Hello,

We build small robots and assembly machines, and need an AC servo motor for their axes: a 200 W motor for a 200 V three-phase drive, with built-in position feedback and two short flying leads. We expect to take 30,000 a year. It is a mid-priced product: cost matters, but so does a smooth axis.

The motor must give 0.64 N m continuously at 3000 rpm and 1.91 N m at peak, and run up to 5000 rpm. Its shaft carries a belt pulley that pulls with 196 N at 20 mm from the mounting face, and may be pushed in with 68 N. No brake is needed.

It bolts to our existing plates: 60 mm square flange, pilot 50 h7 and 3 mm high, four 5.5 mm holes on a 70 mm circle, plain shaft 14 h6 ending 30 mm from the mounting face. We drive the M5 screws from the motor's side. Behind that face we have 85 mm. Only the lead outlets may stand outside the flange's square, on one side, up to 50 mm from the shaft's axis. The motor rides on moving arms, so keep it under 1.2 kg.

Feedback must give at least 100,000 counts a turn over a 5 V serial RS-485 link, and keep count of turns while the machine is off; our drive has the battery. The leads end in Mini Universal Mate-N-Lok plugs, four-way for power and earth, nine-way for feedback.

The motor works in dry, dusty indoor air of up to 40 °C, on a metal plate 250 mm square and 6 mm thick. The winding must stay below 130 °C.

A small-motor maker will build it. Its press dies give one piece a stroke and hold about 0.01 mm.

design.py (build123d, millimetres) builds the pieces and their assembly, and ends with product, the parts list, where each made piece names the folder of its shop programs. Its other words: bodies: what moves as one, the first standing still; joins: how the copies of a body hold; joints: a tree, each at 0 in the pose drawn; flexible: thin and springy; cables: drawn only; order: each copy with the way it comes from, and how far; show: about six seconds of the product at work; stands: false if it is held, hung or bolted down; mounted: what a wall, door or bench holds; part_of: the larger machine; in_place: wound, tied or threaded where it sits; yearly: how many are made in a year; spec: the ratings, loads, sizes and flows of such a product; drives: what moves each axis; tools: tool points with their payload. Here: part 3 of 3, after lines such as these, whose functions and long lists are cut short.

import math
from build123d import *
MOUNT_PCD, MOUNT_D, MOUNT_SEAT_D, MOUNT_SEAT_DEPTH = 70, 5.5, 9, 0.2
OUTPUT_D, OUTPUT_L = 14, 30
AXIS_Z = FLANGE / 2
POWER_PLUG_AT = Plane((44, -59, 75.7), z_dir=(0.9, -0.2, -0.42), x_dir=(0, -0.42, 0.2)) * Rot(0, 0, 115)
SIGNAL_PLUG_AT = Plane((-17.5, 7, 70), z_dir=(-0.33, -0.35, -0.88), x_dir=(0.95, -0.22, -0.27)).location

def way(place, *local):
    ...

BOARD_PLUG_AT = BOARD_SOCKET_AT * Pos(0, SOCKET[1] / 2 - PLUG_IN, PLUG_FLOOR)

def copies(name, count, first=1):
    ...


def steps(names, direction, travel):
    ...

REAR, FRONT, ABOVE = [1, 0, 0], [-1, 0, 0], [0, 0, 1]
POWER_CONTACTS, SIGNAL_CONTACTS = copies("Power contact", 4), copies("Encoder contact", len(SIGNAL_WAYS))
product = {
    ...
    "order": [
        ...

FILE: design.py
        # The board finds its dowels before the emitter's leads reach their sockets. The keys bring the index within a degree of the poles, and the base's slots trim the rest
        *steps(["@light", "@disc", "Hub screw-1", "@board"], REAR, 15),
        {"put": copies("Board screw", 3), "from": REAR, "travel": 10},
        *steps(["Board plug-1"], way(BOARD_PLUG_AT, 0, 1, 0), 4),
        *steps(["Cover seal-1", "@lid"], REAR, 25),
        {"put": copies("Cover screw", 4), "from": REAR, "travel": 28},
        {"put": ["Power sleeve-1", "Encoder sleeve-1"], "in_place": "threaded"},
        {"put": ["Power plug-1"], "from": list(way(POWER_PLUG_AT, 0, 0, 1)), "travel": 20},
        {"put": POWER_CONTACTS, "from": list(way(POWER_PLUG_AT, 0, 0, -1)), "travel": 23},
        {"put": ["Encoder plug-1"], "from": FRONT, "travel": 20},
        {"put": SIGNAL_CONTACTS, "from": list(way(SIGNAL_PLUG_AT, 0, 0, -1)), "travel": 23},
        {"put": ["Coil tie-1", "Sleeve tie-1"], "in_place": "tied"},
    ],
    "show": [{"move": {"shaft": 90}, "seconds": 0.7}, {"move": {"shaft": 180}, "seconds": 0.7}, {"move": {"shaft": -180}, "seconds": 1.2},
             {"move": {"shaft": 1440}, "seconds": 2.4, "steady": True}, {"move": {"shaft": 1800}, "seconds": 1}],
    "stands": False,
    "mounted": ["Front bracket-1"],
    "part_of": "servo axis of a robot or machine",
    "spec": {
        "grams": 900, "volts": 200, "watts": 200,
        "mates": [["Front bracket-1", f"PCD {MOUNT_PCD}"]],
        "loads": [{"on": "Shaft-1", "newtons": 196, "way": [0, 0, -1], "at": [-20, 0, AXIS_Z]}, {"on": "Shaft-1", "newtons": 68, "way": REAR, "at": [-OUTPUT_L, 0, AXIS_Z]},
                  {"joint": "shaft", "newton_metres": 1.91}],
    },
}
